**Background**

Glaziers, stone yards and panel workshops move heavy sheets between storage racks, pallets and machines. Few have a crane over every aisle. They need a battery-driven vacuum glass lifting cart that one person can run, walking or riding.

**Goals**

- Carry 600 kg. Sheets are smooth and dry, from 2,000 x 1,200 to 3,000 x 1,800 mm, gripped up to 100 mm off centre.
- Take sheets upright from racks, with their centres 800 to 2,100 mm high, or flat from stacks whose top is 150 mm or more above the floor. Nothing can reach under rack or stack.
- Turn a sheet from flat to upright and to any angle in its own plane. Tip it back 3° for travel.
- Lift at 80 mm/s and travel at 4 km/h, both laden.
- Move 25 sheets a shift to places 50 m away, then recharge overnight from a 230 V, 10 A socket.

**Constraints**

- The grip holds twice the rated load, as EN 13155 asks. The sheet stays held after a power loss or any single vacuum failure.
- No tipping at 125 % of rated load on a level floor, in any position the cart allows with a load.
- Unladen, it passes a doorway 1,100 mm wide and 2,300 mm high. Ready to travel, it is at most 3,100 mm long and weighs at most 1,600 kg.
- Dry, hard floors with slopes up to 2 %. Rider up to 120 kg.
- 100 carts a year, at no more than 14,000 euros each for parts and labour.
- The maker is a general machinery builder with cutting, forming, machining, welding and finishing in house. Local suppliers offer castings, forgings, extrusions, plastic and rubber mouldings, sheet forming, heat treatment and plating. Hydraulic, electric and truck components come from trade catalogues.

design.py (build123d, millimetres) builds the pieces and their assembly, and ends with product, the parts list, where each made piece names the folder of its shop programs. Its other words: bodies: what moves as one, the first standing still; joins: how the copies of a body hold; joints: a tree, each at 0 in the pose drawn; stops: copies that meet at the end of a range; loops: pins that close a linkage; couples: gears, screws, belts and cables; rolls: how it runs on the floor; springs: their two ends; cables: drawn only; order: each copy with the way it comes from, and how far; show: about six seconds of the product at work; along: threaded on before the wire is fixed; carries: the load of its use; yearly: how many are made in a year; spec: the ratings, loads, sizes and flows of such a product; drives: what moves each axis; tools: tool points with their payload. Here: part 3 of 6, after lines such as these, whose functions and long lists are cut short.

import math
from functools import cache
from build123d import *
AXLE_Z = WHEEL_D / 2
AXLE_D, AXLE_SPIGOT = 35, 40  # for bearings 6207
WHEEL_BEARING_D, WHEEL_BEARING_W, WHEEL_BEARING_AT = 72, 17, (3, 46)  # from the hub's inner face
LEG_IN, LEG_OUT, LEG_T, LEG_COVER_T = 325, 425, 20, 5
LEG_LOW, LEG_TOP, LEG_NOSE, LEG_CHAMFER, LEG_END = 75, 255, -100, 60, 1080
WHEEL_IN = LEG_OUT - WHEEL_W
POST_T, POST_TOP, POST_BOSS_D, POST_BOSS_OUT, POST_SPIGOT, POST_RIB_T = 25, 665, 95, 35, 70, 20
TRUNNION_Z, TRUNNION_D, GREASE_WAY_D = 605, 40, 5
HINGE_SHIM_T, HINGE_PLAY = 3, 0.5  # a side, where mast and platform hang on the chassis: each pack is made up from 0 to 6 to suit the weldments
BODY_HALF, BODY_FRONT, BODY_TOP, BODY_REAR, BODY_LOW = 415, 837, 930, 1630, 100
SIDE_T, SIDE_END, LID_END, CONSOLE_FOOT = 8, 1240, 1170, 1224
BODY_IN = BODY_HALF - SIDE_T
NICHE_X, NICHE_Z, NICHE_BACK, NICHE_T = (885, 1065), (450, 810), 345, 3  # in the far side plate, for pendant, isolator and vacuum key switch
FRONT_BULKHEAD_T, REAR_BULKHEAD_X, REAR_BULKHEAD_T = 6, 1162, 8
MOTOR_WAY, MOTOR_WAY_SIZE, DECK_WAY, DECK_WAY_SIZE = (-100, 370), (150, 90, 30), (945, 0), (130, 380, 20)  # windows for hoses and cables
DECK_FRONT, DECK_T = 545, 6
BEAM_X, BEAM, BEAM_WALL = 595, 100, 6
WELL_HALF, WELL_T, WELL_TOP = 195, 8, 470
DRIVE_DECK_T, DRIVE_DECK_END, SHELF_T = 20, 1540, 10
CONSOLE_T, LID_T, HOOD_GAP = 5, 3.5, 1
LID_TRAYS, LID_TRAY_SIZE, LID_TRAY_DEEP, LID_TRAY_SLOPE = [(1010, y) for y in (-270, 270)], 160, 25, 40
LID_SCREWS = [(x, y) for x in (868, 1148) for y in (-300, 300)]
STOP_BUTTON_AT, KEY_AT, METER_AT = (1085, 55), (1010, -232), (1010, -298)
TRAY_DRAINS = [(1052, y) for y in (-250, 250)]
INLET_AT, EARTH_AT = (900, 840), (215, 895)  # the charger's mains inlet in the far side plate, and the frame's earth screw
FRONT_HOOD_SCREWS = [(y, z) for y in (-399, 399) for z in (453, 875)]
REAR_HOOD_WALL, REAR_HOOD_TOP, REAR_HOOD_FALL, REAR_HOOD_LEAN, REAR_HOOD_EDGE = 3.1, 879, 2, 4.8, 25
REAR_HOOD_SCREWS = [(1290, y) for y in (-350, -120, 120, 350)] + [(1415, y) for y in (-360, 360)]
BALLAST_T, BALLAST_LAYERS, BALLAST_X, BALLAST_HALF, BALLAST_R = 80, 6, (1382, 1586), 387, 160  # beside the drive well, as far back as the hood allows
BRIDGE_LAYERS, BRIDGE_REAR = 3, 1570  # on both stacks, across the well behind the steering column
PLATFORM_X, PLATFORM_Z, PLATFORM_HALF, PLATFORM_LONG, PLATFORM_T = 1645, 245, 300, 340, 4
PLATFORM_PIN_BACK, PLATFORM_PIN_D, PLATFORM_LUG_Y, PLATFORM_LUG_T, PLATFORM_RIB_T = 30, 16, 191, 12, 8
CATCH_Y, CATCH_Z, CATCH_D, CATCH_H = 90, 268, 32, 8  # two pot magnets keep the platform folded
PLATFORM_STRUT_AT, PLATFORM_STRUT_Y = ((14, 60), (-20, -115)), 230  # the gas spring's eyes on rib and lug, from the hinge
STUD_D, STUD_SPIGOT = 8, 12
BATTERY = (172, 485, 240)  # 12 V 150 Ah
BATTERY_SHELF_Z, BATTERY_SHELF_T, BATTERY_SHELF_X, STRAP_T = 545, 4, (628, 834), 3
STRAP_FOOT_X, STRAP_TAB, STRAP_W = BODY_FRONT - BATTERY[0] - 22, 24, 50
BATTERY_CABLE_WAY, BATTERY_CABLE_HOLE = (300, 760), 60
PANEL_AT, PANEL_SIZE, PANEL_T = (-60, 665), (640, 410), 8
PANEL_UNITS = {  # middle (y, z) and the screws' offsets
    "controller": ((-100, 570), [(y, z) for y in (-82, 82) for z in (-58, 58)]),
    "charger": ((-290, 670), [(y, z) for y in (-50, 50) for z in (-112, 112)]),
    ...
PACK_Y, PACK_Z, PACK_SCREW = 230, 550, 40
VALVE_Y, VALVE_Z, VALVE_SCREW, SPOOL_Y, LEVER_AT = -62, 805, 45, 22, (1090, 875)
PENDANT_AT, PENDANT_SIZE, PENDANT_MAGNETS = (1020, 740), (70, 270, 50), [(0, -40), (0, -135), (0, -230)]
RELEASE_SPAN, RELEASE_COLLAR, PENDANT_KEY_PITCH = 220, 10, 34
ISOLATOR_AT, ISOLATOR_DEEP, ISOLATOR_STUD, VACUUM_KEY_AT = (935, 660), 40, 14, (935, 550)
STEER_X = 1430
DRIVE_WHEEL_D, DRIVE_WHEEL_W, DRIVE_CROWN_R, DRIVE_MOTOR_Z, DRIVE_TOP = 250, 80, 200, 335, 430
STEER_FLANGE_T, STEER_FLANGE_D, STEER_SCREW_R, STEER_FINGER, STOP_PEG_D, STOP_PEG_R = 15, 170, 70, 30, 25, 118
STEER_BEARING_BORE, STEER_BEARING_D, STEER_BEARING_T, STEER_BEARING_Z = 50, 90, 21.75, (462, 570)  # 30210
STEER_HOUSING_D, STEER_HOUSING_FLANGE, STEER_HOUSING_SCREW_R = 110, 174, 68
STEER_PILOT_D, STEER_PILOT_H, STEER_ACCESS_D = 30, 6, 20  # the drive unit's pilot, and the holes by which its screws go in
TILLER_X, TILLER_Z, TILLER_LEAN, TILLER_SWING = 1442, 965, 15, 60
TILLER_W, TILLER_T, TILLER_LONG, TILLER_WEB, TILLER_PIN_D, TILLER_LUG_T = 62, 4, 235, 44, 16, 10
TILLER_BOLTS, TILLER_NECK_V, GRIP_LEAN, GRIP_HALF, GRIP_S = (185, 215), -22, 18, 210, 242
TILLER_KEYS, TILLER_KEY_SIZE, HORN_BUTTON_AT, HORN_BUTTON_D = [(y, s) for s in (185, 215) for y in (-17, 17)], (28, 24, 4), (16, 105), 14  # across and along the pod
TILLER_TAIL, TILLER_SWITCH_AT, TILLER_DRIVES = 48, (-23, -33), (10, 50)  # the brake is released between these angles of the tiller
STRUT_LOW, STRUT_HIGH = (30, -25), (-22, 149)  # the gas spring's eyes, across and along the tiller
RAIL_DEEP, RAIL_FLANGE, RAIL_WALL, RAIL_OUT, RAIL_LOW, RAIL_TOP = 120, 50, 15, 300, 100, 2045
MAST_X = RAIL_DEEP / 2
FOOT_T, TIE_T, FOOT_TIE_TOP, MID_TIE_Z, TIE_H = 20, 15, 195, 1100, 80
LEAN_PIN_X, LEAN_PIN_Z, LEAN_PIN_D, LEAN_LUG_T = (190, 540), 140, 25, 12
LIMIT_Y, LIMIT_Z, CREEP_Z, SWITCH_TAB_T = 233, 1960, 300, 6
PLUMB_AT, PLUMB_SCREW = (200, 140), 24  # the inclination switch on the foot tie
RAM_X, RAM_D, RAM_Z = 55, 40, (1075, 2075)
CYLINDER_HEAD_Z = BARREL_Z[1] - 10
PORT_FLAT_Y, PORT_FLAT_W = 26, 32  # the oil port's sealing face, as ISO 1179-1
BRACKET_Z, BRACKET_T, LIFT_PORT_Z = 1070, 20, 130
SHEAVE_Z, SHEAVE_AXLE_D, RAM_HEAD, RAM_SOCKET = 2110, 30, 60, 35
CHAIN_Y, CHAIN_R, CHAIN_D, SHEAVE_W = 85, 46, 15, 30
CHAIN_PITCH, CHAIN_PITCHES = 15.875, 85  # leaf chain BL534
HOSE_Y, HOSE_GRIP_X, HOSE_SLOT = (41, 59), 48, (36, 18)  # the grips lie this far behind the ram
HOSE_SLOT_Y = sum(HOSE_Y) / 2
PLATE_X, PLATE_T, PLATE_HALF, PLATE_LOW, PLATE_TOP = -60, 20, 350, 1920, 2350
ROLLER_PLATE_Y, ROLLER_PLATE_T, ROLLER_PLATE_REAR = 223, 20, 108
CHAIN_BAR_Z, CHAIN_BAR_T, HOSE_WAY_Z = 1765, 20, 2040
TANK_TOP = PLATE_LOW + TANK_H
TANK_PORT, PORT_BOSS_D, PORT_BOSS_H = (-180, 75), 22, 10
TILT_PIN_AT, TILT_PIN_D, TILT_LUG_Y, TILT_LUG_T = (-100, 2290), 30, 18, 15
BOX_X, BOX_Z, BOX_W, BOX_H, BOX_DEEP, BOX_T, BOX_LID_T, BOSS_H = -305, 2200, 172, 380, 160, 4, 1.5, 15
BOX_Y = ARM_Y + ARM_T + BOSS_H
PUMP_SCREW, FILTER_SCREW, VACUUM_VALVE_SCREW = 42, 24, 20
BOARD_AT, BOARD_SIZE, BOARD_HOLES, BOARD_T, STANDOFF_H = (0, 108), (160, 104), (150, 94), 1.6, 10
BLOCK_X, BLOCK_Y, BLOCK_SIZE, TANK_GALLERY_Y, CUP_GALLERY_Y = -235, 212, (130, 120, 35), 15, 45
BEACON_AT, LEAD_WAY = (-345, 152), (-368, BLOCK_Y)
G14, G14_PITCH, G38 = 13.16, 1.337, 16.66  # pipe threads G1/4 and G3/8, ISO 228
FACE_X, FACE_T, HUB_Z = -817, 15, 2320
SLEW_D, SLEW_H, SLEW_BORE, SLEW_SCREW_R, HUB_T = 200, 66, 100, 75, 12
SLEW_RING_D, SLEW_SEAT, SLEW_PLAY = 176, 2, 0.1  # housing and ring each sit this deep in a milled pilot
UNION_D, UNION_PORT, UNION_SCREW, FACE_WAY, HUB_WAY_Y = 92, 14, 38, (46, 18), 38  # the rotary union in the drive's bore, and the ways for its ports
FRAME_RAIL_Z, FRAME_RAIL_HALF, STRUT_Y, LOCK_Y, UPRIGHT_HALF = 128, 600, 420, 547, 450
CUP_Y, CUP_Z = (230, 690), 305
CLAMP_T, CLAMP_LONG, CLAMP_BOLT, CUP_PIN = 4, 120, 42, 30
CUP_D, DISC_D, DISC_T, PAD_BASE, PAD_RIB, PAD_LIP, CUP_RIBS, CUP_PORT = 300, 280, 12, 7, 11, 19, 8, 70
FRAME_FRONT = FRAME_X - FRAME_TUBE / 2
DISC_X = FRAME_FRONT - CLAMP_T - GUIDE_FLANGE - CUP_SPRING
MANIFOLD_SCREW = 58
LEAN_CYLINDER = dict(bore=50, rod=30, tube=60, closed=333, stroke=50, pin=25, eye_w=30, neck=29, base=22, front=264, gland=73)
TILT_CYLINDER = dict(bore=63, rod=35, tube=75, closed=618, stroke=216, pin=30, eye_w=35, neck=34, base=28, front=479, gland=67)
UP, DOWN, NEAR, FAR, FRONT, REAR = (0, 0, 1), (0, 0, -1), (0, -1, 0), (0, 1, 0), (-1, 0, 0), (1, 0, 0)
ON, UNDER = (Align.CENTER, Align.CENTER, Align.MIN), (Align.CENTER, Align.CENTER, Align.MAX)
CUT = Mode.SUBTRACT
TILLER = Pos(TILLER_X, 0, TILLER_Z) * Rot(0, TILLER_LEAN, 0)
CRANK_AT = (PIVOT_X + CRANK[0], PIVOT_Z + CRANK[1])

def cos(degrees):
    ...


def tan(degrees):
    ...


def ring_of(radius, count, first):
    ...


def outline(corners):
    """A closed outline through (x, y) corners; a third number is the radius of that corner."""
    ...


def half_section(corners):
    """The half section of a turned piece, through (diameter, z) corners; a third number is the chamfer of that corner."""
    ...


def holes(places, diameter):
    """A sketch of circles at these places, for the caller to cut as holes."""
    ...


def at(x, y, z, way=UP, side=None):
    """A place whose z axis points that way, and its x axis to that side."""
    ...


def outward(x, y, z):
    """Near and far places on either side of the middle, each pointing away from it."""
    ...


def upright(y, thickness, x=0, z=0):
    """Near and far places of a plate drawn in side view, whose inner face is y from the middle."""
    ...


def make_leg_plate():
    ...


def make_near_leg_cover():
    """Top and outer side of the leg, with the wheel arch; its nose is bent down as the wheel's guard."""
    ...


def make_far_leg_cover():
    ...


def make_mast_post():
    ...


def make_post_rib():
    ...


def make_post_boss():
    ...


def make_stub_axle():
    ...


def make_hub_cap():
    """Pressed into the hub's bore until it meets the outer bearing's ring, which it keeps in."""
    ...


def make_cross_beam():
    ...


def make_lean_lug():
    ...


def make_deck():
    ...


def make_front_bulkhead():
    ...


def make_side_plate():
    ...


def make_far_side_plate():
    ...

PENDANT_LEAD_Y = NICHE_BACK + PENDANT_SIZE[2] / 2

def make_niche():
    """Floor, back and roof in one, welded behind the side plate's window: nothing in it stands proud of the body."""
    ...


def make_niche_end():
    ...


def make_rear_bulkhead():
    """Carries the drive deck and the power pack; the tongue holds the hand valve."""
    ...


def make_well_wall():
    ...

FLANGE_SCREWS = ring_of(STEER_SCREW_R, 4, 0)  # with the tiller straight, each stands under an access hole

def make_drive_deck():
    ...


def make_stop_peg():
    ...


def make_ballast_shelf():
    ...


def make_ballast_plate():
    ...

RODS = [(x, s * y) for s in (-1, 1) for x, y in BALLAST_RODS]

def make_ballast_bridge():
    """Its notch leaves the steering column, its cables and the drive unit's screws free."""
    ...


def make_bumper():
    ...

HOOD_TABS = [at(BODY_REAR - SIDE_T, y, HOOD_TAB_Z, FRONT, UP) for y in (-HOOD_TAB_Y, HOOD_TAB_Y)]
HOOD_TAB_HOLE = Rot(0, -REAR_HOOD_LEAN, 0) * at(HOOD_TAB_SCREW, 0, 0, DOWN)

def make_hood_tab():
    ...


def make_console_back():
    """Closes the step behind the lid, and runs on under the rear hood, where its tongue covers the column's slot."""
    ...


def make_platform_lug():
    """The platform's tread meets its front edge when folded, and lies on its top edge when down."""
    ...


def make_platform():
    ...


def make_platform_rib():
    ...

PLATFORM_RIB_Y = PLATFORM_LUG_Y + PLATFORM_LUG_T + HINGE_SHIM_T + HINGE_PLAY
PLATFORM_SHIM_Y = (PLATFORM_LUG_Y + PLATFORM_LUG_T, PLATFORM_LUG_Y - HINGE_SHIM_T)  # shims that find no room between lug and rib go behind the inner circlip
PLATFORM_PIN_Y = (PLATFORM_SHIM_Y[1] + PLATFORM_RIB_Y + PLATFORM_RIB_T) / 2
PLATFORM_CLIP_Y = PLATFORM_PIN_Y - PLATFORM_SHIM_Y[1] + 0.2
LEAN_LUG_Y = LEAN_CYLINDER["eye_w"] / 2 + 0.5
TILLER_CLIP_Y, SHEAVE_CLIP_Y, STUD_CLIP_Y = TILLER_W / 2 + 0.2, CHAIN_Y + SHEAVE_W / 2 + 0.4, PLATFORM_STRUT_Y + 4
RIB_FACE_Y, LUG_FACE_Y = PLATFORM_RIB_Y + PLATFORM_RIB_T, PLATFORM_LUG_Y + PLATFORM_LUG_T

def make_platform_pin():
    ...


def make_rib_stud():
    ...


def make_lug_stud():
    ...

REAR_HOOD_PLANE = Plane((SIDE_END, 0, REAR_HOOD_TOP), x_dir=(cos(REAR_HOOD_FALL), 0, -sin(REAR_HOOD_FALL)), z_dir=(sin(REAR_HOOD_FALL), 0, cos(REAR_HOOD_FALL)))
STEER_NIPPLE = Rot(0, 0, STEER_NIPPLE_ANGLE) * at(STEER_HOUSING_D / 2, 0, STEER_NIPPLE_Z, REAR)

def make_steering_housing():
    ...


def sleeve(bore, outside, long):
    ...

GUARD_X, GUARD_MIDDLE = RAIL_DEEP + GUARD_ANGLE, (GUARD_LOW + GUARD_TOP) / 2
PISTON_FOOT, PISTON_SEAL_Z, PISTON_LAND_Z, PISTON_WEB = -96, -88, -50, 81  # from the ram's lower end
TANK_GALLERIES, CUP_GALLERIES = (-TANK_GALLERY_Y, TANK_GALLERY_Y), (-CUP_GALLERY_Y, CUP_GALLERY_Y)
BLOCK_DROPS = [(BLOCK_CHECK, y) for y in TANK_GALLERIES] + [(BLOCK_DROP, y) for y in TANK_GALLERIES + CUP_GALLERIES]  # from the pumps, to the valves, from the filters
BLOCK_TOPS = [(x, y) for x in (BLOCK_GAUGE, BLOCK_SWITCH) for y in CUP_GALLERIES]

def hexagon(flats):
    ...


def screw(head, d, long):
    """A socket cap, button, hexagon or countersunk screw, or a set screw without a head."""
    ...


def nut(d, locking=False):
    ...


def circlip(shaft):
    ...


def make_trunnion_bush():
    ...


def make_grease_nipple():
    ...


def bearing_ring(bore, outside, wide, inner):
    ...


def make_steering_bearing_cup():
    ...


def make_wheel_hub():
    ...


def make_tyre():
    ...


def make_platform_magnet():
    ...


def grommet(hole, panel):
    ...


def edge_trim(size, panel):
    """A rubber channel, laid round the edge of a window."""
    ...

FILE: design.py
def make_cable_gland():
    with BuildPart() as gland:
        Cylinder(10, 15, align=UNDER)
        extrude(hexagon(25), amount=17)
        Cylinder(12, 27, align=ON)
        fillet(gland.edges().sort_by(Axis.Z)[-1], 5)
        Cylinder(4, 60, mode=CUT)
    return gland.part


def make_cable_bush():
    with BuildPart() as ring:
        revolve(half_section([(14, -8, 1), (20.1, -8, 0.5), (20.1, 0), (24, 0), (24, 2), (14, 2, 1)]), Axis.Z)
    return ring.part


def thin_nut(d, flats):
    with BuildPart() as part:
        extrude(hexagon(flats), amount=4)
        Cylinder(d / 2, 4, align=ON, mode=CUT)
    return part.part


# ---------------------------------------------------------------- Bought units: hydraulics

def cylinder_eye(size, x, way):
    with BuildPart() as eye:
        with BuildSketch(Plane.XZ):
            with Locations((x, 0)):
                Circle(size["pin"])
            with Locations((x + way * size["neck"] / 2, 0)):
                Rectangle(size["neck"], 1.6 * size["pin"])
            add(holes([(x, 0)], size["pin"] + 0.1), mode=CUT)
        extrude(amount=size["eye_w"] / 2, both=True)
    return eye.part


def cylinder_ports(size):
    """Where the two G3/8 ports lie: along the barrel, and above its axis."""
    return [(x, size["tube"] / 2 + 10) for x in (size["neck"] + size["base"] + 4, size["front"] - size["gland"])]


def cylinder_barrel(size):
    neck, front = size["neck"], size["front"]
    with BuildPart() as barrel:
        with Locations(at(neck, 0, 0, REAR)):
            Cylinder(size["tube"] / 2, front - neck, align=ON)
        chamfer(barrel.edges().filter_by(GeomType.CIRCLE), 2)
        with Locations(*[(x, 0, z) for x, z in cylinder_ports(size)]):
            Cylinder(G38 / 2 + 4, 20, align=UNDER)
            Cylinder(G38 / 2, 14, align=UNDER, mode=CUT)
        with Locations(at(neck + size["base"], 0, 0, REAR)):
            Cylinder(size["bore"] / 2, front - size["gland"] - neck - size["base"], align=ON, mode=CUT)
            Cylinder(size["rod"] / 2 + 0.05, front, align=ON, mode=CUT)
        add(cylinder_eye(size, 0, 1))
    return barrel.part


def cylinder_rod(size):
    """Drawn closed; the piston includes its stop sleeve."""
    tail = size["neck"] + size["base"]
    with BuildPart() as rod:
        with Locations(at(tail, 0, 0, REAR)):
            Cylinder(size["bore"] / 2 - 0.05, size["front"] - size["gland"] - size["stroke"] - tail, align=ON)
            Cylinder(size["rod"] / 2, size["closed"] - size["neck"] + 2 - tail, align=ON)
        add(cylinder_eye(size, size["closed"], -1))
    return rod.part


def elbow(thread, flats, high, reach, long=7):
    """A fitting that screws in along -z; its hose leaves along +x, high above the seat."""
    with BuildPart() as fitting:
        Cylinder(thread / 2, long, align=UNDER)
        extrude(hexagon(flats), amount=6)
        Cylinder(0.44 * flats, high + 0.48 * flats, align=ON)
        with Locations(at(0, 0, high, REAR)):
            Cylinder(0.42 * flats, reach, align=ON)
            Cylinder(2.5, reach, align=ON, mode=CUT)
        with Locations((0, 0, high)):
            Cylinder(2.8, high + long, align=UNDER, mode=CUT)
    return fitting.part


OIL_STUD = 12  # G3/8 to ISO 1179-2, form E: a profile ring in the shoulder seals on the port's flat


def make_oil_elbow():
    return elbow(G38, 22, 20, 32, OIL_STUD)


def nipples(places, d, long=14):
    with BuildPart() as part:
        with Locations(*places):
            Cylinder(d / 2, long, align=ON)
    return part.part


LOCK_PORT, LOCK_COIL = at(22, 0, CHAIN_Y - PORT_FLAT_Y, REAR), at(22, 0, 27, REAR)


def make_lift_lock_valve():
    """On a banjo bolt in the lift cylinder's port: without current its seat is tight both ways, and its regulator limits the descent even if the hose bursts. Drawn open."""
    port = LOCK_PORT.position.Z
    with BuildPart() as valve:
        with Locations((2, 0, 6)):
            Box(40, 40, 64, align=ON)
        Cylinder(G38 / 2, OIL_STUD, align=UNDER)
        extrude(hexagon(22), amount=78)
        add(nipples([LOCK_PORT], 18))
        add(nipples([LOCK_COIL], 36, 60))
        add(nipples([at(2, 20, 27, FAR)], 14, 10))  # screw for lowering by hand
        with Locations((0, 0, port + 6)):
            Cylinder(4.5, port + OIL_STUD + 6, align=UNDER, mode=CUT)
        with Locations(at(0, 0, port, REAR)):
            Cylinder(3.5, 40, align=ON, mode=CUT)
    return valve.part


BALANCE_PORTS = [at(55, y, 17, REAR) for y in (0, 22, -22)]  # to lower, to raise, and the link to the cylinder's other port


def make_counterbalance_valve():
    """On a banjo bolt in a cylinder's loaded port: the load sinks only as fast as the pump fills the other side, and no hose or spool holds it."""
    with BuildPart() as valve:
        with Locations((15, 0, 0)):
            Box(80, 66, 34, align=ON)
        Cylinder(G38 / 2, OIL_STUD, align=UNDER)
        extrude(hexagon(22), amount=42)
        add(nipples(BALANCE_PORTS, 18))
        add(nipples(outward(28, 33, 17), 22, 20))  # the two cartridges
    return valve.part


PACK_AXIS = -80  # the motor and tank stand this far ahead of the bulkhead


PACK_TIES = {"motor": [at(PACK_AXIS, y, 30) for y in (-45, 45)], "tank": [at(PACK_AXIS, y, -30, DOWN) for y in (-45, 45)], "valve": [at(-144, y, 0, FRONT) for y in (-25, 25)]}


def tie_bolts(*parts):
    """The M6 ends by which those parts are bolted to the block."""
    return nipples([place * Pos(0, 0, -10) for part in parts for place in PACK_TIES[part]], 6, 10)


def make_pack_block():
    with BuildPart() as block:
        with Locations((-72, 0, 0)):
            Box(144, 130, 60)
        add(nipples([at(x, -65, 0, NEAR) for x in (-60, -100)], 20))
        with Locations(*[place for places in PACK_TIES.values() for place in places]):
            Cylinder(3, 14, align=UNDER, mode=CUT)
        with Locations(*[at(0, k * PACK_SCREW, 0, FRONT) for k in (-1, 1)]):
            Cylinder(5, 20, align=ON, mode=CUT)
    return block.part


def make_pack_motor():
    with BuildPart() as motor:
        with Locations((PACK_AXIS, 0, 30)):
            Cylinder(57, 190, align=ON)
            Cylinder(60, 18, align=ON)
        fillet(motor.edges().sort_by(Axis.Z)[-1], 12)
        add(nipples([at(PACK_AXIS - 52, y, 180, FRONT) for y in (-16, 16)], 12, 20))
        add(tie_bolts("motor"))
    return motor.part


def make_pack_tank():
    with BuildPart() as tank:
        with BuildSketch(Plane.XY.offset(-30)):
            with Locations((PACK_AXIS, 0)):
                RectangleRounded(145, 160, 25)
        extrude(amount=-240)
        fillet(tank.edges().group_by(Axis.Z)[0], 15)
        add(nipples([at(PACK_AXIS, 80, -60, FAR)], 36, 22))  # filler
        add(tie_bolts("tank"))
    return tank.part


def make_pack_tilt_valve():
    with BuildPart() as valve:
        with Locations((-144 - 23, 0, 0)):
            Box(46, 70, 50)
        with Locations(at(-144 - 23, 0, 0, FAR)):
            Cylinder(19, 180)
        add(nipples([at(-144 - 30, y, -25, DOWN) for y in (-18, 18)], 20))
        add(tie_bolts("valve"))
    return valve.part


LEVER_BASE = (LEVER_AT[0] - REAR_BULKHEAD_X, LEVER_AT[1] - VALVE_Z)
VALVE_PORTS = [(-SPOOL_Y, -22), (SPOOL_Y, -22), (SPOOL_Y, 22)]  # lift, lean back, lean forward
RELIEF_SEAT, LIFT_BAR = at(-50, -60, 0, NEAR), 115


def make_hand_valve():
    x, z = LEVER_BASE
    with BuildPart() as valve:
        with Locations((-50, 0, 0)):
            Box(100, 120, 90)
        for y in (-SPOOL_Y, SPOOL_Y):
            with Locations((x, y, -45)):
                Cylinder(16, 35, align=UNDER)  # spring cap
            with Locations((x, y, -80)):
                Box(40, 28, 20, align=UNDER)  # the spool's two switches
            with Locations((x, y, 45)):
                Box(36, 32, z - 45 + 10, align=ON)  # lever box
            with Locations((x, y, z - 14)):
                Box(36, 14.2, 30, align=ON, mode=CUT)
            with Locations(at(x, y, z, FAR)):
                Cylinder(3, 32)
        add(nipples([at(-100, y, z, FRONT) for y, z in VALVE_PORTS] + [at(x, 60, -20, FAR) for x in (-30, -70)], 20))
        with Locations(*[at(0, k * VALVE_SCREW, 0, FRONT) for k in (-1, 1)]):
            Cylinder(4, 16, align=ON, mode=CUT)
        with Locations(RELIEF_SEAT):
            Cylinder(10, 22, align=UNDER, mode=CUT)
    return valve.part


def make_lift_relief_valve():
    """Lies ahead of the lift section's load check: it limits what is picked up, and can't let a raised load down."""
    with BuildPart() as cartridge:
        Cylinder(10, 20, align=UNDER)
        extrude(hexagon(24), amount=14)
        Cylinder(9, 42, align=ON)  # sealed cap over the adjuster
    return cartridge.part


def make_valve_lever():
    with BuildPart() as lever:
        with Locations(at(0, 0, 0, FAR)):
            Cylinder(10, 14)
        Cylinder(4, 40, align=ON)
        with Locations(Pos(0, 0, 38) * Rot(-12, 0, 0)):
            Cylinder(4, 80, align=ON)
            with Locations((0, 0, 75)):
                Cone(7, 11, 42, align=ON)
        fillet(lever.edges().sort_by(Axis.Z)[-1], 5)
        with Locations(at(0, 0, 0, FAR)):
            Cylinder(3.05, 14, mode=CUT)
    return lever.part


ANCHOR_HEAD, ANCHOR_PIN, ANCHOR_LONG, ADJUSTER_LONG = 45, 35, 52, 120


def chain_anchor(long):
    """The forked end of a leaf chain, on an M16 stud."""
    with BuildPart() as anchor:
        Box(22, 22, ANCHOR_HEAD, align=ON)
        with Locations((0, 0, ANCHOR_HEAD)):
            Box(22, 16, 22, align=UNDER, mode=CUT)
        with Locations(at(0, 0, ANCHOR_PIN, FAR)):
            Cylinder(3, 26)
        Cylinder(8, long, align=UNDER)
    return anchor.part


# ---------------------------------------------------------------- Bought units: drives

def make_drive_gearbox():
    """Two spur stages, 24 to 1, beside the wheel; its yoke reaches over the motor."""
    axle, face = DRIVE_WHEEL_D / 2, DRIVE_WHEEL_W / 2 + 8
    with BuildPart() as case:
        with BuildSketch(Plane.XZ.offset(face)):
            add(outline([(-92, axle - 85, 80), (92, axle - 85, 80), (78, DRIVE_TOP - 15), (-78, DRIVE_TOP - 15)]))
        extrude(amount=62)
        fillet(case.faces().sort_by(Axis.Y)[0].edges(), 8)
        add(nipples([at(0, -face - 62, axle, NEAR), at(0, -face - 62, 240, NEAR), at(0, -face - 62, DRIVE_MOTOR_Z, NEAR)], 76, 12))  # bearing housings
        with Locations((0, 0, DRIVE_TOP)):
            Cylinder(STEER_FLANGE_D / 2, 20, align=UNDER)
            Cylinder(STEER_PILOT_D / 2, STEER_PILOT_H + 2, align=UNDER, mode=CUT)
            with Locations(*FLANGE_SCREWS):
                Cylinder(6, 18, align=UNDER, mode=CUT)
        with Locations(at(0, -face, axle, NEAR)):
            Cylinder(20.05, 55, align=ON, mode=CUT)
        with Locations(at(0, -face - 20, axle, NEAR)):
            Cylinder(70.05, 20.1, align=ON, mode=CUT)
    return case.part


def make_drive_motor():
    face = DRIVE_WHEEL_W / 2 + 8
    with BuildPart() as motor:
        with Locations(at(0, -face, DRIVE_MOTOR_Z, FAR)):
            Cylinder(68, 158, align=ON)
        add(nipples([at(0, y, DRIVE_MOTOR_Z, FAR) for y in range(-48, 110, 24)], 148, 14))  # cooling ribs
        with Locations((-78, 20, DRIVE_MOTOR_Z + 10)):
            Box(36, 100, 50)  # terminal box
    return motor.part

def make_drive_brake():
    with BuildPart() as brake:
        with Locations(at(0, 110, DRIVE_MOTOR_Z, FAR)):
            Cylinder(60, 42, align=ON)
        chamfer(brake.edges().sort_by(Axis.Y)[-1], 4)
    return brake.part


def make_drive_wheel_hub():
    """With the gearbox's output shaft and wheel."""
    half = DRIVE_WHEEL_W / 2
    with BuildPart() as hub:
        revolve(half_section([(0, -half), (70, -half), (80, -half + 15), (170, -half + 15), (180, -half), (200, -half), (200, half), (40, half), (40, half + 28.05), (140, half + 28.05), (140, half + 48.05), (40, half + 48.05), (40, half + 62), (0, half + 62)]), Axis.Z)
    return hub.part


def make_drive_tyre():
    """Crowned, so that it turns on a small patch and steers lightly."""
    half = DRIVE_WHEEL_W / 2
    slope = math.degrees(math.asin(half / DRIVE_CROWN_R)) * 0.8
    peak = DRIVE_WHEEL_D / 2 + DRIVE_CROWN_R * (1 / cos(slope) - 1)
    edge = peak - half * tan(slope)
    with BuildPart() as tyre:
        revolve(Plane.XZ * outline([(100, -half), (edge, -half, 6), (peak, 0, DRIVE_CROWN_R), (edge, half, 6), (100, half)]), Axis.Z)
    return tyre.part


WORM_Y, WORM_Z, SLEW_TOP = 118, 32, SLEW_H + SLEW_SEAT


def make_slewing_housing():
    with BuildPart() as housing:
        revolve(half_section([(SLEW_BORE, -SLEW_SEAT), (SLEW_D, -SLEW_SEAT, 0.5), (SLEW_D, 56, 3), (SLEW_RING_D + 0.1, 56), (SLEW_RING_D + 0.1, 46), (186.1, 46), (186.1, 34), (SLEW_BORE, 34)]), Axis.Z)
        with Locations(at(0, WORM_Y + 6, WORM_Z, REAR)):
            Cylinder(30, 190)
        with Locations((0, WORM_Y - 8, WORM_Z - 4)):
            Box(130, 30, 48)
        with Locations(*[(x, y, -SLEW_SEAT) for x, y in ring_of(SLEW_SCREW_R, 6, 30)]):
            Cylinder(6, 22, align=ON, mode=CUT)
    return housing.part


def make_slewing_ring():
    with BuildPart() as ring:
        revolve(half_section([(SLEW_BORE, 34.05), (186, 34.05), (186, 45.95), (SLEW_RING_D, 45.95), (SLEW_RING_D, SLEW_TOP, 0.5), (SLEW_BORE, SLEW_TOP, 1)]), Axis.Z)
        with Locations(*[(x, y, SLEW_TOP) for x, y in ring_of(SLEW_SCREW_R, 6, 0)]):
            Cylinder(6, 24, align=UNDER, mode=CUT)
    return ring.part


def make_slewing_motor():
    with BuildPart() as motor:
        with Locations(at(95, WORM_Y + 6, WORM_Z, REAR)):
            Cylinder(27, 75, align=ON)  # planetary stage
        with Locations(at(170, WORM_Y + 6, WORM_Z, REAR)):
            Cylinder(30, 115, align=ON)
        fillet(motor.edges().sort_by(Axis.X)[-1], 6)
    return motor.part


UNION_INLETS = [at(0, y, -SLEW_SEAT, DOWN) for y in (UNION_PORT, -UNION_PORT)]
UNION_OUTLETS = [Pos(x, 0, 60) for x in (-HUB_WAY_Y, HUB_WAY_Y)]
UNION_NIPPLE = 26


def make_union_body():
    """Carries both vacuum circuits through the rotation, each in a sealed passage of its own."""
    with BuildPart() as body:
        revolve(half_section([(0, -SLEW_SEAT), (UNION_D, -SLEW_SEAT, 1), (UNION_D, 14), (64, 14), (64, 44, 1), (30.1, 44), (30.1, 26), (40.1, 26), (40.1, 18), (0, 18)]), Axis.Z)
        add(nipples(UNION_INLETS, 13.8, UNION_NIPPLE))
        with Locations((0, -UNION_SCREW, -SLEW_SEAT), (0, UNION_SCREW, -SLEW_SEAT)):
            Cylinder(3, 16, align=ON, mode=CUT)
    return body.part


def make_union_rotor():
    """Its two ports stand in the hub plate's grommets, which turn it and take up any offset."""
    with BuildPart() as rotor:
        revolve(half_section([(0, 18.05), (40, 18.05), (40, 25.95), (30, 25.95), (30, 45), (UNION_D, 45, 1), (UNION_D, 60), (0, 60)]), Axis.Z)
        add(nipples(UNION_OUTLETS, 13.8, UNION_NIPPLE))
    return rotor.part


# ---------------------------------------------------------------- Bought units: tiller head and gas spring

GRIP = Rot(0, GRIP_LEAN, 0)
KEY_SEATS, HORN_SEAT = [GRIP * at(-38, y, s, FRONT) for y, s in TILLER_KEYS], GRIP * at(-30, *HORN_BUTTON_AT, FRONT)


def make_tiller_head():
    """Two loops round a pod, leaning back from the spigot that sits in the tiller's channel."""
    half = GRIP_HALF
    with BuildPart() as head:
        with BuildSketch(Plane(GRIP * Plane.YZ.location)):
            right = [(30, 8), (60, 48, 40), (half - 8, 108, 45), (half + 2, 160, 80), (half, GRIP_S + 16, 18)]
            add(outline(right + [(-y, *rest) for y, *rest in right[::-1]]))
            for s in (-1, 1):
                add(outline([(s * 44, 128, 14), (s * (half - 34), 146, 22), (s * (half - 28), GRIP_S - 15, 14), (s * 44, GRIP_S - 15, 10)]), mode=CUT)
        extrude(amount=15, both=True)
        fillet([edge for face in head.faces().sort_by(SortBy.AREA)[-2:] for edge in face.edges()], 9)
        for s, wide, deep in ((0, 60, 42), (70, 76, 64), (170, 96, 84), (GRIP_S + 10, 92, 76), (GRIP_S + 42, 72, 44)):
            with BuildSketch(Plane(GRIP * Pos(0, 0, s)) if s else Plane.XY):
                RectangleRounded(deep, wide, 14)
        loft()
        with Locations(GRIP * at(0, 0, GRIP_S, FAR)):
            Cylinder(18.4, 2 * 80)  # seats of the throttle
        with Locations(GRIP * Pos(0, 0, GRIP_S + 42)):
            Cylinder(10.05, 14, align=UNDER, mode=CUT)
        with BuildSketch(*[Plane(seat) for seat in KEY_SEATS]):
            RectangleRounded(*[size + 0.1 for size in TILLER_KEY_SIZE])
        extrude(amount=10, mode=CUT)
        with Locations(HORN_SEAT):
            Cylinder(HORN_BUTTON_D / 2 + 0.05, 10, align=ON, mode=CUT)
        with BuildSketch():
            RectangleRounded(35, TILLER_W - 2 * TILLER_T, 5)
        extrude(amount=TILLER_BOLTS[0] - 14 - TILLER_LONG)
        with Locations(*[at(0, 0, u - TILLER_LONG, FAR) for u in TILLER_BOLTS]):
            Cylinder(3.2, TILLER_W, mode=CUT)
    return head.part


def make_tiller_key():
    with BuildPart() as key:
        with BuildSketch():
            RectangleRounded(*TILLER_KEY_SIZE)
        extrude(amount=8)
        fillet(key.edges().group_by(Axis.Z)[-1], 2)
    return key.part


def make_horn_button():
    with BuildPart() as button:
        Cylinder(HORN_BUTTON_D / 2, 9, align=ON)
        fillet(button.edges().sort_by(Axis.Z)[-1], 2)
    return button.part


def make_butterfly():
    """The throttle, turned by the thumb."""
    with BuildPart() as wing:
        with BuildSketch():
            add(outline([(-46, -10, 9), (0, -34, 24), (46, -10, 9), (46, 10, 9), (0, 34, 24), (-46, 10, 9)]))
            Circle(18.5, mode=CUT)
        extrude(amount=22)
    return wing.part


def make_belly_button():
    with BuildPart() as button:
        with BuildSketch(Plane.XY.offset(4)):
            RectangleRounded(44, 70, 14)
        extrude(amount=18)
        fillet(button.edges().group_by(Axis.Z)[-1], 12)
        Cylinder(10, 20)
    return button.part


STRUT_EXTENDED, STRUT_STROKE = 185, 60


def strut_eye(x, way, pin):
    with BuildPart() as eye:
        with BuildSketch():
            with Locations((x, 0)):
                Circle(pin / 2 + 3)
            with Locations((x + way * 8, 0)):
                Rectangle(16, 9.6)
            add(holes([(x, 0)], pin + 0.1), mode=CUT)
        extrude(amount=3, both=True)
    return eye.part


def gas_spring_tube(pin):
    with BuildPart() as tube:
        with Locations(at(16, 0, 0, REAR)):
            Cylinder(7.5, 90, align=ON)
        fillet(tube.edges().filter_by(GeomType.CIRCLE), 2)
        with Locations(at(22, 0, 0, REAR)):
            Cylinder(3.1, 84, align=ON, mode=CUT)
        add(strut_eye(0, 1, pin))
    return tube.part


def gas_spring_rod(pin):
    with BuildPart() as rod:
        with Locations(at(STRUT_EXTENDED - 16, 0, 0, FRONT)):
            Cylinder(3, STRUT_EXTENDED - 40 - STRUT_STROKE, align=ON)
        add(strut_eye(STRUT_EXTENDED, -1, pin))
    return rod.part


# ---------------------------------------------------------------- Bought units: electrics

POST_AT = (-45, 205)  # a battery's terminals


def make_battery():
    with BuildPart() as battery:
        Box(*BATTERY, align=ON)
        chamfer(battery.edges().filter_by(Axis.Y).group_by(Axis.Z)[-1], 4)
        add(nipples([(POST_AT[0], s * POST_AT[1], BATTERY[2]) for s in (-1, 1)], 20, 22))
        with Locations(*[(0, s * (STRAP_W / 2 + 75.1), BATTERY[2]) for s in (-1, 1)]):
            Box(50, 150, 10, align=ON)  # vent strips, with the strap between them
    return battery.part


def footed_unit(name, foot, case):
    """A case on a 4 mm foot, with the screw holes of that unit."""
    with BuildPart() as unit:
        with BuildSketch():
            RectangleRounded(*foot, 5)
            add(holes(PANEL_UNITS[name][1], 5.5), mode=CUT)
        extrude(amount=4)
        with BuildSketch():
            RectangleRounded(*case[:2], 6)
        extrude(amount=case[2])
        chamfer(unit.edges().group_by(Axis.Z)[-1], 3)
    return unit.part


CONTROLLER_POSTS = [(y, -40) for y in (-56, -28, 0, 28, 56)]  # U, V, W, minus, plus


def make_controller():
    with BuildPart() as unit:
        add(footed_unit("controller", (180, 140), (146, 134, 55)))
        add(nipples([(y, z, 55) for y, z in CONTROLLER_POSTS], 16, 14))
        with Locations((0, 40, 55)):
            Box(90, 26, 16, align=ON)  # 35-way plug
    return unit.part


def make_charger():
    with BuildPart() as unit:
        add(footed_unit("charger", (130, 240), (126, 200, 62)))
        with Locations(*[(y, 0, 62) for y in range(-50, 51, 10)]):
            Box(3, 180, 10, align=ON)
    return unit.part


def make_main_contactor():
    with BuildPart() as unit:
        add(footed_unit("main contactor", (108, 50), (72, 110, 70)))
        add(nipples([(y, 30, 70) for y in (-18, 18)], 16, 18))
    return unit.part


def make_contactor():
    with BuildPart() as unit:
        add(footed_unit("pump contactor", (92, 40), (56, 84, 52)))
        add(nipples([(y, 24, 52) for y in (-14, 14)], 14, 16))
    return unit.part


def make_fuse_holder():
    with BuildPart() as unit:
        add(footed_unit("fuse", (112, 36), (78, 32, 24)))
        add(nipples([(y, 0, 24) for y in (-28, 28)], 14, 18))
        with Locations((0, 0, 24)):
            Box(34, 22, 10, align=ON)
    return unit.part


def make_fuse_block():
    with BuildPart() as unit:
        add(footed_unit("fuse block", (112, 40), (82, 40, 30)))
    return unit.part


def make_release_timer():
    return footed_unit("timer", (76, 40), (44, 38, 50))


def make_battery_plug():
    with BuildPart() as unit:
        Box(183, 70, 33, align=ON)
        chamfer(unit.edges().filter_by(Axis.X), 3)
        with Locations(*PANEL_UNITS["plug"][1]):
            Cylinder(2.75, 33, align=ON, mode=CUT)
        with Locations(*[(y, z, 4) for y, z in PANEL_UNITS["plug"][1]]):
            Cylinder(5, 33, align=ON, mode=CUT)
    return unit.part


def make_horn():
    with BuildPart() as horn:
        with BuildSketch():
            with Locations((0, -25)):
                SlotOverall(68, 18, rotation=90)
            add(holes(PANEL_UNITS["horn"][1], 5.5), mode=CUT)
        extrude(amount=4)
        revolve(half_section([(0, 4), (44, 4), (44, 24), (76, 28), (76, 34), (56, 40), (0, 42)]), Axis.Z)
    return horn.part


def panel_device(thread, collar, collar_h, deep):
    """The threaded body of a panel device; its collar seats on z = 0."""
    with BuildPart() as body:
        Cylinder(collar / 2, collar_h, align=ON)
        fillet(body.edges().sort_by(Axis.Z)[-1], 1.2)
        Cylinder(thread / 2, deep, align=UNDER)
    return body.part


def ring_nut(thread):
    with BuildPart() as ring:
        Cylinder(thread / 2 + 3.5, 6, align=ON)
        with PolarLocations(thread / 2 + 3.5, 8):
            Cylinder(1.4, 6, align=ON, mode=CUT)
        Cylinder(thread / 2, 6, align=ON, mode=CUT)
    return ring.part


def make_stop_button_body():
    with BuildPart() as body:
        add(panel_device(22, 29.5, 11, 47))
        with Locations((0, 0, 11)):
            Cylinder(9.1, 6, align=UNDER, mode=CUT)
    return body.part


def make_stop_button_head():
    with BuildPart() as head:
        revolve(Plane.XZ * outline([(0, 10), (9, 10), (9, 20), (20, 20, 1.5), (20, 39, 9), (0, 39)]), Axis.Z)
    return head.part


def make_key_switch():
    with BuildPart() as switch:
        add(panel_device(22, 29.5, 9, 47))
        with Locations((0, 0, 9)):
            Box(2.5, 20, 18, align=ON)
    return switch.part


def make_isolator():
    """The battery's master switch: turned by hand, and padlocked when off."""
    with BuildPart() as switch:
        add(panel_device(52, 68, 12, ISOLATOR_DEEP))
        with BuildSketch(Plane.XY.offset(12)):
            SlotOverall(62, 14, rotation=90)
        extrude(amount=24)
        with Locations(at(0, 20, 26, REAR)):
            Cylinder(4, 14, mode=CUT)  # for the padlock
        add(nipples([at(k * ISOLATOR_STUD, 0, -ISOLATOR_DEEP, DOWN) for k in (-1, 1)], 16, 22))
    return switch.part


def make_plumb_switch():
    with BuildPart() as switch:
        with BuildSketch():
            SlotOverall(2 * PLUMB_SCREW + 16, 30)
            add(holes([(-PLUMB_SCREW, 0), (PLUMB_SCREW, 0)], 5.5), mode=CUT)
        extrude(amount=4)
        Box(32, 30, 22, align=ON)
    return switch.part


def make_beacon():
    with BuildPart() as lamp:
        add(panel_device(22, 40, 36, 30))
    return lamp.part


def proximity_switch(d, long):
    """Threaded all along; it senses along -z."""
    with BuildPart() as switch:
        Cylinder(d / 2, long, align=ON)
        chamfer(switch.edges().filter_by(GeomType.CIRCLE), 0.5)
    return switch.part


def make_pendant():
    """A release button lies deep in a collar at each end, so that it takes two hands; between them are sunk keys for grip, tilt and rotation. Magnets park it in the niche."""
    wide, long, deep = PENDANT_SIZE
    with BuildPart() as pendant:
        with BuildSketch():
            with Locations((0, -long / 2)):
                RectangleRounded(wide, long, 14)
        extrude(amount=deep)
        add(nipples([at(0, 0, deep / 2, FAR)], 24, 6))
        with Locations(*[(0, (k * RELEASE_SPAN - long) / 2, deep) for k in (-1, 1)]):
            Cylinder(17, RELEASE_COLLAR, align=ON)
            Cylinder(14, RELEASE_COLLAR, align=ON, mode=CUT)
            Cylinder(11, 2, align=ON)
        with Locations((0, -long / 2, deep)):
            with GridLocations(0, PENDANT_KEY_PITCH, 1, 5):
                Cylinder(12, 2, align=UNDER, mode=CUT)
        with Locations(*PENDANT_MAGNETS):
            Cylinder(12.55, 5, align=ON, mode=CUT)
    return pendant.part


# ---------------------------------------------------------------- Bought units: vacuum

def make_vacuum_pump():
    with BuildPart() as pump:
        with BuildSketch():
            RectangleRounded(40, 2 * PUMP_SCREW + 14, 6)
            add(holes([(0, -PUMP_SCREW), (0, PUMP_SCREW)], 4.5), mode=CUT)
        extrude(amount=3)
        Cylinder(25, 75, align=ON)
        with Locations((0, 0, 75)):
            Box(54, 64, 45, align=ON)
        add(nipples([at(x, 32, 105, FAR) for x in (-14, 14)], 10))
    return pump.part


def make_vacuum_filter():
    with BuildPart() as bowl:
        with BuildSketch():
            RectangleRounded(30, 2 * FILTER_SCREW + 12, 5)
            add(holes([(0, -FILTER_SCREW), (0, FILTER_SCREW)], 4.5), mode=CUT)
        extrude(amount=3)
        Cylinder(16, 70, align=ON)
        with Locations(at(0, 0, 55, FAR)):
            Cylinder(7, 38)
    return bowl.part


def make_vacuum_valve():
    with BuildPart() as valve:
        with BuildSketch():
            RectangleRounded(2 * VACUUM_VALVE_SCREW + 12, 30, 4)
            add(holes([(-VACUUM_VALVE_SCREW, 0), (VACUUM_VALVE_SCREW, 0)], 4.5), mode=CUT)
        extrude(amount=3)
        Box(28, 30, 110, align=ON)
        with Locations(at(0, 0, 55, FAR)):
            Cylinder(7, 46)
    return valve.part


def straight_fitting(body, long):
    """G1/4 stud along -z; the body stands on the seat."""
    with BuildPart() as fitting:
        Cylinder(G14 / 2, 7, align=UNDER)
        extrude(hexagon(16), amount=5.5)
        Cylinder(body / 2, long, align=ON)
        Cylinder(2.5, 2 * long, mode=CUT)
    return fitting.part


def make_vacuum_switch():
    with BuildPart() as switch:
        Cylinder(G14 / 2, 9, align=UNDER)
        extrude(hexagon(22), amount=10)
        Cylinder(10.5, 36, align=ON)
    return switch.part


GAUGE_RISER, GAUGE_D, GAUGE_C = 45, 62, 40.5


def make_gauge_riser():
    with BuildPart() as riser:
        Cylinder(G14 / 2, 9, align=UNDER)
        extrude(hexagon(17), amount=GAUGE_RISER)
        Cylinder(2.5, 2 * GAUGE_RISER, mode=CUT)
        with Locations((0, 0, GAUGE_RISER)):
            Cylinder(G14 / 2, 14, align=UNDER, mode=CUT)
    return riser.part


def make_gauge_case():
    with BuildPart() as case:
        with Locations(at(0, 9.5, GAUGE_C, NEAR)):
            Cylinder(GAUGE_D / 2, 27.5, align=ON)
        fillet(case.edges().filter_by(GeomType.CIRCLE), 1.5)
        with Locations(at(0, -13, GAUGE_C, NEAR)):
            Cylinder(GAUGE_D / 2 - 2.5, 0.5, align=ON, mode=CUT)
            Cylinder(GAUGE_D / 2 - 3.5, 5, align=ON, mode=CUT)  # the bezel holds the dial
        Box(14, 14, 12, align=ON)
        Cylinder(G14 / 2, 11, align=UNDER)
    return case.part


def make_gauge_dial():
    with BuildPart() as dial:
        with BuildSketch(Plane((0, -13, GAUGE_C), REAR, NEAR)):
            Circle(GAUGE_D / 2 - 2.6)
            with PolarLocations(23, 11, -45, 270, endpoint=True):
                Rectangle(5, 1, mode=CUT)
            Polygon((-1.5, -6), (1.5, -6), (0, 19), align=None, mode=CUT)
        extrude(amount=0.5)
    return dial.part


MANIFOLD_PORTS = (-36, -12, 12, 36)


def make_manifold():
    with BuildPart() as manifold:
        with BuildSketch():
            SlotOverall(2 * MANIFOLD_SCREW + 16, 20, rotation=90)
            add(holes([(0, -MANIFOLD_SCREW), (0, MANIFOLD_SCREW)], 4.5), mode=CUT)
        extrude(amount=4)
        Box(20, 96, 22, align=ON)
        add(nipples([at(10, y, 13, REAR) for y in MANIFOLD_PORTS] + [at(-10, 0, 13, FRONT)], 14, 10))
    return manifold.part


def make_cup_valve():
    """An angle cock with a push-in end, which shuts off one cup."""
    with BuildPart() as valve:
        add(elbow(G14, 16, 16, 24))
        with Locations((-6, 0, 16 + 7.6)):
            Box(28, 6, 8, align=ON)
    return valve.part


# ---------------------------------------------------------------- Places

def copies(piece, places):
    return [place * piece for place in places]


def sides(y):
    return (-y, y)


def along(start, end, way):
    """A place at an (x, z) point whose x axis runs to another, and whose z axis lies toward that way."""
    run = Vector(end[0] - start[0], 0, end[1] - start[1]).normalized()
    return Location(Plane((start[0], 0, start[1]), x_dir=run, z_dir=Vector(way) - run * run.dot(Vector(way))))


def point(place, *local):
    return list((place * Pos(*local)).position)


def heading(place, way=UP):
    return list((place * Pos(*way)).position - place.position)


STEER = Pos(STEER_X, 0, 0)
DRIVE_AXLE = at(STEER_X, 0, DRIVE_WHEEL_D / 2, NEAR)
HEAD = TILLER * Pos(TILLER_NECK_V, 0, TILLER_LONG)
BELLY_BUTTON = HEAD * GRIP * Pos(0, 0, GRIP_S + 42)
STRUT = TILLER * along(STRUT_HIGH, STRUT_LOW, NEAR)
TILLER_BOLTS_AT = [STRUT_HIGH, *[(TILLER_NECK_V, u) for u in TILLER_BOLTS]]
TILLER_SWITCH = at(TILLER_X + TILLER_SWITCH_AT[0], TILLER_W / 2 - TILLER_T - 1, TILLER_Z + TILLER_SWITCH_AT[1], NEAR)
PLATFORM_PIN_X = PLATFORM_X + PLATFORM_PIN_BACK
PLATFORM_STRUT = Pos(PLATFORM_PIN_X, PLATFORM_STRUT_Y, PLATFORM_Z) * along(*PLATFORM_STRUT_AT, NEAR)
PLATFORM_STRUT_SPAN = math.dist(*PLATFORM_STRUT_AT)
RIB_STUD, LUG_STUD = (at(PLATFORM_PIN_X + x, 0, PLATFORM_Z + z, FAR) for x, z in PLATFORM_STRUT_AT)
POST_BOSSES = [at(MAST_X, s * (LEG_IN + POST_T), TRUNNION_Z, (0, s, 0), UP) for s in (-1, 1)]
BALLAST_Z = [BODY_LOW + SHELF_T + k * BALLAST_T for k in range(BALLAST_LAYERS + 1)]
BRIDGE_Z = [BALLAST_Z[-1] + k * BALLAST_T for k in range(BRIDGE_LAYERS + 1)]
ROD_LONG = BRIDGE_Z[-1] - BODY_LOW + 50
BATTERIES = [Pos(BODY_FRONT - BATTERY[0] / 2, 0, z) for z in (LEG_TOP, BATTERY_SHELF_Z)]
PANEL = at(BODY_FRONT + FRONT_BULKHEAD_T, 0, 0, REAR)
UNITS = {name: PANEL * Pos(*middle, PANEL_T) for name, (middle, _) in PANEL_UNITS.items()}
PACK, VALVE = Pos(REAR_BULKHEAD_X, PACK_Y, PACK_Z), Pos(REAR_BULKHEAD_X, VALVE_Y, VALVE_Z)
LEVERS = [at(LEVER_AT[0], VALVE_Y + s * SPOOL_Y, LEVER_AT[1], UP, (s, 0, 0)) for s in (-1, 1)]
STOP_BUTTON = Pos(*STOP_BUTTON_AT, BODY_TOP + LID_T)
KEY_SWITCH, METER, *DRAINS = (Pos(*place, BODY_TOP + LID_T - LID_TRAY_DEEP) for place in (KEY_AT, METER_AT, *TRAY_DRAINS))
INLET = at(INLET_AT[0], BODY_HALF, INLET_AT[1], FAR)
EARTH = at(BODY_FRONT + FRONT_BULKHEAD_T, *EARTH_AT, REAR, FAR)
FRONT_HOOD_SEATS = [at(BODY_FRONT, y, z, FRONT) for y, z in FRONT_HOOD_SCREWS]
REAR_HOOD_SEATS = [REAR_HOOD_PLANE.location * Pos(x - SIDE_END, y, -REAR_HOOD_WALL) for x, y in REAR_HOOD_SCREWS] + [tab * HOOD_TAB_HOLE for tab in HOOD_TABS]
LID_SEATS = [Pos(x, y, BODY_TOP) for x, y in LID_SCREWS]
PENDANT, ISOLATOR, VACUUM_KEY = (at(x, NICHE_BACK, z, FAR, FRONT) for x, z in (PENDANT_AT, ISOLATOR_AT, VACUUM_KEY_AT))
PENDANT_GLAND = at(PENDANT_AT[0], PENDANT_LEAD_Y, NICHE_Z[1], DOWN)
GUARD = at(GUARD_X, 0, GUARD_MIDDLE, REAR)
PLUMB_SWITCH = at(RAIL_DEEP + TIE_T, *PLUMB_AT, REAR)
LEAN_BARREL = at(LEAN_PIN_X[1], 0, LEAN_PIN_Z, UP, FRONT)
LEAN_VALVE, LEAN_ELBOW = (LEAN_BARREL * at(x, 0, z, UP, FAR) for x, z in cylinder_ports(LEAN_CYLINDER))
LOCK_VALVE = at(RAM_X, PORT_FLAT_Y, LIFT_PORT_Z, FAR, UP)
GLAND = Pos(RAM_X, 0, CYLINDER_HEAD_Z)
PISTON_SEAT = at(RAM_X, 0, RAM_Z[0] - PISTON_WEB, DOWN)
ANCHOR_Z = CHAIN_BAR_Z + CHAIN_BAR_T
ADJUSTER_Z = 2 * (SHEAVE_Z - ANCHOR_PIN) + math.pi * CHAIN_R - ANCHOR_Z - CHAIN_PITCHES * CHAIN_PITCH  # with new chains; the nuts draw it down 55 mm as they wear
ANCHORS, ADJUSTERS = ([Pos(x, y, z) for y in sides(CHAIN_Y)] for x, z in ((RAM_X - CHAIN_R, ANCHOR_Z), (RAM_X + CHAIN_R, ADJUSTER_Z)))
LIMIT_SWITCH, CREEP_SWITCH = at(ROLLER_PLATE_REAR + 10, LIMIT_Y, LIMIT_Z, REAR), at(ROLLER_PLATE_REAR + 2, LIMIT_Y, CREEP_Z, REAR)
TILT_BARREL = along(TILT_PIN_AT, CRANK_AT, DOWN)
TILT_ELBOW, BALANCE_VALVE = (TILT_BARREL * at(x, 0, z, UP, way) for (x, z), way in zip(cylinder_ports(TILT_CYLINDER), (REAR, FRONT)))
HOSE_GRIPS = [[at(RAM_X + HOSE_GRIP_X, y, BRACKET_Z, UP, FAR), at(PLATE_X, y, HOSE_WAY_Z, REAR)] for y in sides(HOSE_SLOT_Y)]
TANK_ELBOWS = [at(TANK_PORT[0], y, TANK_TOP + PORT_BOSS_H, UP, way) for y, way in zip(sides(TANK_PORT[1]), (FAR, REAR))]
BOX = at(BOX_X, BOX_Y, BOX_Z, FAR, FRONT)
BOX_BACK = BOX * Pos(0, 0, BOX_T)
BOARD = BOX_BACK * Pos(*BOARD_AT, STANDOFF_H)
BLOCK = Pos(BLOCK_X, BLOCK_Y, BOX_Z + BOX_H / 2)
BLOCK_ELBOWS, CUP_OUTLETS = ([BLOCK * at(BLOCK_SIZE[0] / 2, y, BLOCK_SIZE[2] / 2, REAR, DOWN) for y in galleries] for galleries in (TANK_GALLERIES, CUP_GALLERIES))
VACUUM_SWITCHES = [BLOCK * at(-BLOCK_SIZE[0] / 2, y, BLOCK_SIZE[2] / 2, FRONT) for y in TANK_GALLERIES]
CHECK_VALVES, VALVE_FEEDS, CUP_FEEDS = ([BLOCK * at(x, y, 0, DOWN) for x, y in BLOCK_DROPS[k:k + 2]] for k in (0, 2, 4))
RISERS, CUP_SWITCHES = ([BLOCK * at(x, y, BLOCK_SIZE[2], UP, FAR) for x, y in BLOCK_TOPS[k:k + 2]] for k in (0, 2))  # the dials face the operator
GAUGES = [riser * Pos(0, 0, GAUGE_RISER) for riser in RISERS]
BEACON = Pos(*BEACON_AT, BOX_Z + BOX_H / 2)
SLEW = at(FACE_X, 0, HUB_Z, FRONT)
CUPS_AT = [(y, HUB_Z + s * CUP_Z) for y in (-CUP_Y[1], -CUP_Y[0], *CUP_Y) for s in (1, -1)]
CUPS = [at(DISC_X, y, z, FRONT, FAR if y < 0 else NEAR) for y, z in CUPS_AT]
CUP_VALVES = [at(DISC_X, y - math.copysign(CUP_PORT, y), z, REAR, DOWN if z > HUB_Z else UP) for y, z in CUPS_AT]
CLAMP_BOLTS = [(y, z + k * CLAMP_BOLT, math.copysign(1, y)) for y, z in CUPS_AT for k in (-1, 1)]
SLIDER_BOLTS = [(y, HUB_Z + z) for y in sides(LOCK_Y) for z in sides(FRAME_RAIL_Z)]
MANIFOLDS = [at(FRAME_FRONT, y, HUB_Z, FRONT, FAR if y < 0 else NEAR) for y in sides(STRUT_Y)]

if __name__ == "__main__":
    assembly = Compound(children=[
        *copies(make_leg_plate(), upright(LEG_IN, LEG_T)),  # Leg plate
        Pos(0, -LEG_IN - LEG_T, LEG_TOP) * make_near_leg_cover(),  # Near leg cover-1
        Pos(0, LEG_IN + LEG_T, LEG_TOP) * make_far_leg_cover(),  # Far leg cover-1
        *copies(make_mast_post(), upright(LEG_IN, POST_T, MAST_X, TRUNNION_Z)),  # Mast post
        *copies(make_post_rib(), [at(MAST_X - s * POST_RIB_T / 2, s * (LEG_IN + POST_T), LEG_TOP, (s, 0, 0), (0, s, 0)) for s in (-1, 1)]),  # Post rib
        *copies(make_post_boss(), POST_BOSSES),  # Post boss
        *copies(make_trunnion_bush(), [boss * Pos(0, 0, 1 - POST_T) for boss in POST_BOSSES]),  # Trunnion bush
        *copies(make_grease_nipple(), [Pos(MAST_X, y, POST_TOP) for y in sides(LEG_IN + POST_T / 2)] + [STEER * STEER_NIPPLE]),  # Grease nipple
        *copies(make_stub_axle(), outward(0, LEG_IN + LEG_T, AXLE_Z)),  # Stub axle
        at(BEAM_X + BEAM / 2, 0, LEAN_PIN_Z, FAR) * make_cross_beam(),  # Cross beam-1
        *copies(make_lean_lug(), upright(LEAN_LUG_Y, LEAN_LUG_T, LEAN_PIN_X[1], LEAN_PIN_Z) + [at(LEAN_PIN_X[0], y, LEAN_PIN_Z, FAR, FRONT) for y in (-LEAN_LUG_Y - LEAN_LUG_T, LEAN_LUG_Y)]),  # Lean lug
        Pos(0, 0, LEG_TOP - DECK_T) * make_deck(),  # Deck-1
        at(BODY_FRONT, 0, 0, REAR) * make_front_bulkhead(),  # Front bulkhead-1
        at(0, -BODY_IN, 0, NEAR) * make_side_plate(),  # Side plate-1
        at(0, BODY_HALF, 0, NEAR) * make_far_side_plate(),  # Far side plate-1
        Pos(0, 0, 0) * make_niche(),  # Niche-1
        *copies(make_niche_end(), [at(x, 0, 0, REAR) for x in (NICHE_X[0] - NICHE_T, NICHE_X[1])]),  # Niche end
        at(REAR_BULKHEAD_X, 0, 0, REAR) * make_rear_bulkhead(),  # Rear bulkhead-1
        *copies(make_well_wall(), upright(WELL_HALF, WELL_T)),  # Well wall
        Pos(STEER_X, 0, WELL_TOP) * make_drive_deck(),  # Drive deck-1
        *copies(make_stop_peg(), [Pos(STEER_X + (STEER_FINGER + STOP_PEG_D) / 2, y, WELL_TOP) for y in sides(STOP_PEG_R)]),  # Stop peg
        *copies(make_ballast_shelf(), [at(0, 0, BALLAST_Z[0], DOWN), Pos(0, 0, BODY_LOW)]),  # Ballast shelf
        at(BODY_REAR, 0, 0, FRONT, NEAR) * make_bumper(),  # Bumper-1
        Pos(LID_END, 0, BODY_TOP) * make_console_back(),  # Console back-1
        *copies(make_platform_lug(), upright(PLATFORM_LUG_Y, PLATFORM_LUG_T, PLATFORM_PIN_X, PLATFORM_Z)),  # Platform lug
        *copies(make_hood_tab(), HOOD_TABS),  # Hood tab
        at(REAR_BULKHEAD_X, *MOTOR_WAY, REAR) * edge_trim(MOTOR_WAY_SIZE, REAR_BULKHEAD_T),  # Bulkhead edge trim-1
        Pos(*DECK_WAY, LEG_TOP - DECK_T) * edge_trim(DECK_WAY_SIZE, DECK_T),  # Deck edge trim-1
        at(BODY_FRONT, *BATTERY_CABLE_WAY, REAR) * grommet(BATTERY_CABLE_HOLE, FRONT_BULKHEAD_T),  # Battery grommet-1

        *copies(make_platform_magnet(), [at(PLATFORM_X - CATCH_H, y, CATCH_Z, REAR) for y in sides(CATCH_Y)]),  # Platform magnet
        *copies(nut(6), [at(BODY_REAR, y, CATCH_Z, REAR) for y in sides(CATCH_Y)]),  # Magnet nut
        at(PLATFORM_X, 0, PLATFORM_Z, REAR) * make_platform(),  # Platform-1
        *copies(make_platform_rib(), upright(PLATFORM_RIB_Y, PLATFORM_RIB_T, PLATFORM_PIN_X, PLATFORM_Z)),  # Platform rib
        *copies(make_platform_pin(), outward(PLATFORM_PIN_X, PLATFORM_PIN_Y, PLATFORM_Z)),  # Platform pin
        *copies(sleeve(PLATFORM_PIN_D + 0.1, 22, HINGE_SHIM_T), [place for y in PLATFORM_SHIM_Y for place in outward(PLATFORM_PIN_X, y, PLATFORM_Z)]),  # Platform shim
        *copies(circlip(PLATFORM_PIN_D), [at(PLATFORM_PIN_X, y + s * PLATFORM_CLIP_Y, PLATFORM_Z, (0, s, 0)) for y in sides(PLATFORM_PIN_Y) for s in (-1, 1)]),  # Platform circlip
        RIB_STUD * Pos(0, 0, RIB_FACE_Y) * make_rib_stud(),  # Rib stud-1
        LUG_STUD * Pos(0, 0, LUG_FACE_Y) * make_lug_stud(),  # Lug stud-1
        *copies(circlip(STUD_D), [place * Pos(0, 0, STUD_CLIP_Y) for place in (RIB_STUD, LUG_STUD)]),  # Stud circlip
        PLATFORM_STRUT * gas_spring_tube(STUD_D),  # Platform spring tube-1
        PLATFORM_STRUT * Pos(PLATFORM_STRUT_SPAN - STRUT_EXTENDED, 0, 0) * gas_spring_rod(STUD_D),  # Platform spring rod-1
        *copies(make_ballast_plate(), [at(0, 0, z, DOWN) for z in BALLAST_Z[1:]] + [Pos(0, 0, z) for z in BALLAST_Z[:-1]]),  # Ballast plate
        *copies(make_ballast_bridge(), [Pos(0, 0, z) for z in BRIDGE_Z[:-1]]),  # Ballast bridge
        *copies(screw("rod", 16, ROD_LONG), [Pos(x, y, BRIDGE_Z[-1] + 25) for x, y in RODS]),  # Ballast rod
        *copies(sleeve(17, 30, 3), [at(x, y, z, way) for z, way in ((BODY_LOW, DOWN), (BRIDGE_Z[-1], UP)) for x, y in RODS]),  # Ballast washer
        *copies(nut(16, True), [at(x, y, z, way) for z, way in ((BODY_LOW - 3, DOWN), (BRIDGE_Z[-1] + 3, UP)) for x, y in RODS]),  # Ballast nut

        *copies(make_wheel_hub(), outward(0, WHEEL_IN, AXLE_Z)),  # Wheel hub
        *copies(make_tyre(), outward(0, WHEEL_IN, AXLE_Z)),  # Tyre
        *copies(make_hub_cap(), outward(0, LEG_OUT, AXLE_Z)),  # Hub cap
        *copies(bearing_ring(AXLE_D, WHEEL_BEARING_D, WHEEL_BEARING_W, True), [place for y in WHEEL_BEARING_AT for place in outward(0, WHEEL_IN + y, AXLE_Z)]),  # Wheel bearing inner ring
        *copies(bearing_ring(AXLE_D, WHEEL_BEARING_D, WHEEL_BEARING_W, False), [place for y in WHEEL_BEARING_AT for place in outward(0, WHEEL_IN + y, AXLE_Z)]),  # Wheel bearing outer ring
        *copies(circlip(AXLE_D), outward(0, WHEEL_IN + WHEEL_BEARING_AT[1] + WHEEL_BEARING_W, AXLE_Z)),  # Axle circlip

        STEER * make_steering_housing(),  # Steering housing-1
        *copies(screw("cap", 12, 30), [STEER * Pos(x, y, WELL_TOP + DRIVE_DECK_T + 15) for x, y in ring_of(STEER_HOUSING_SCREW_R, 4, 45)]),  # Housing screw
        *copies(make_steering_bearing_cup(), [at(STEER_X, 0, STEER_BEARING_Z[0] + STEER_BEARING_T, DOWN), at(STEER_X, 0, STEER_BEARING_Z[1] - STEER_BEARING_T)]),  # Steering bearing cup
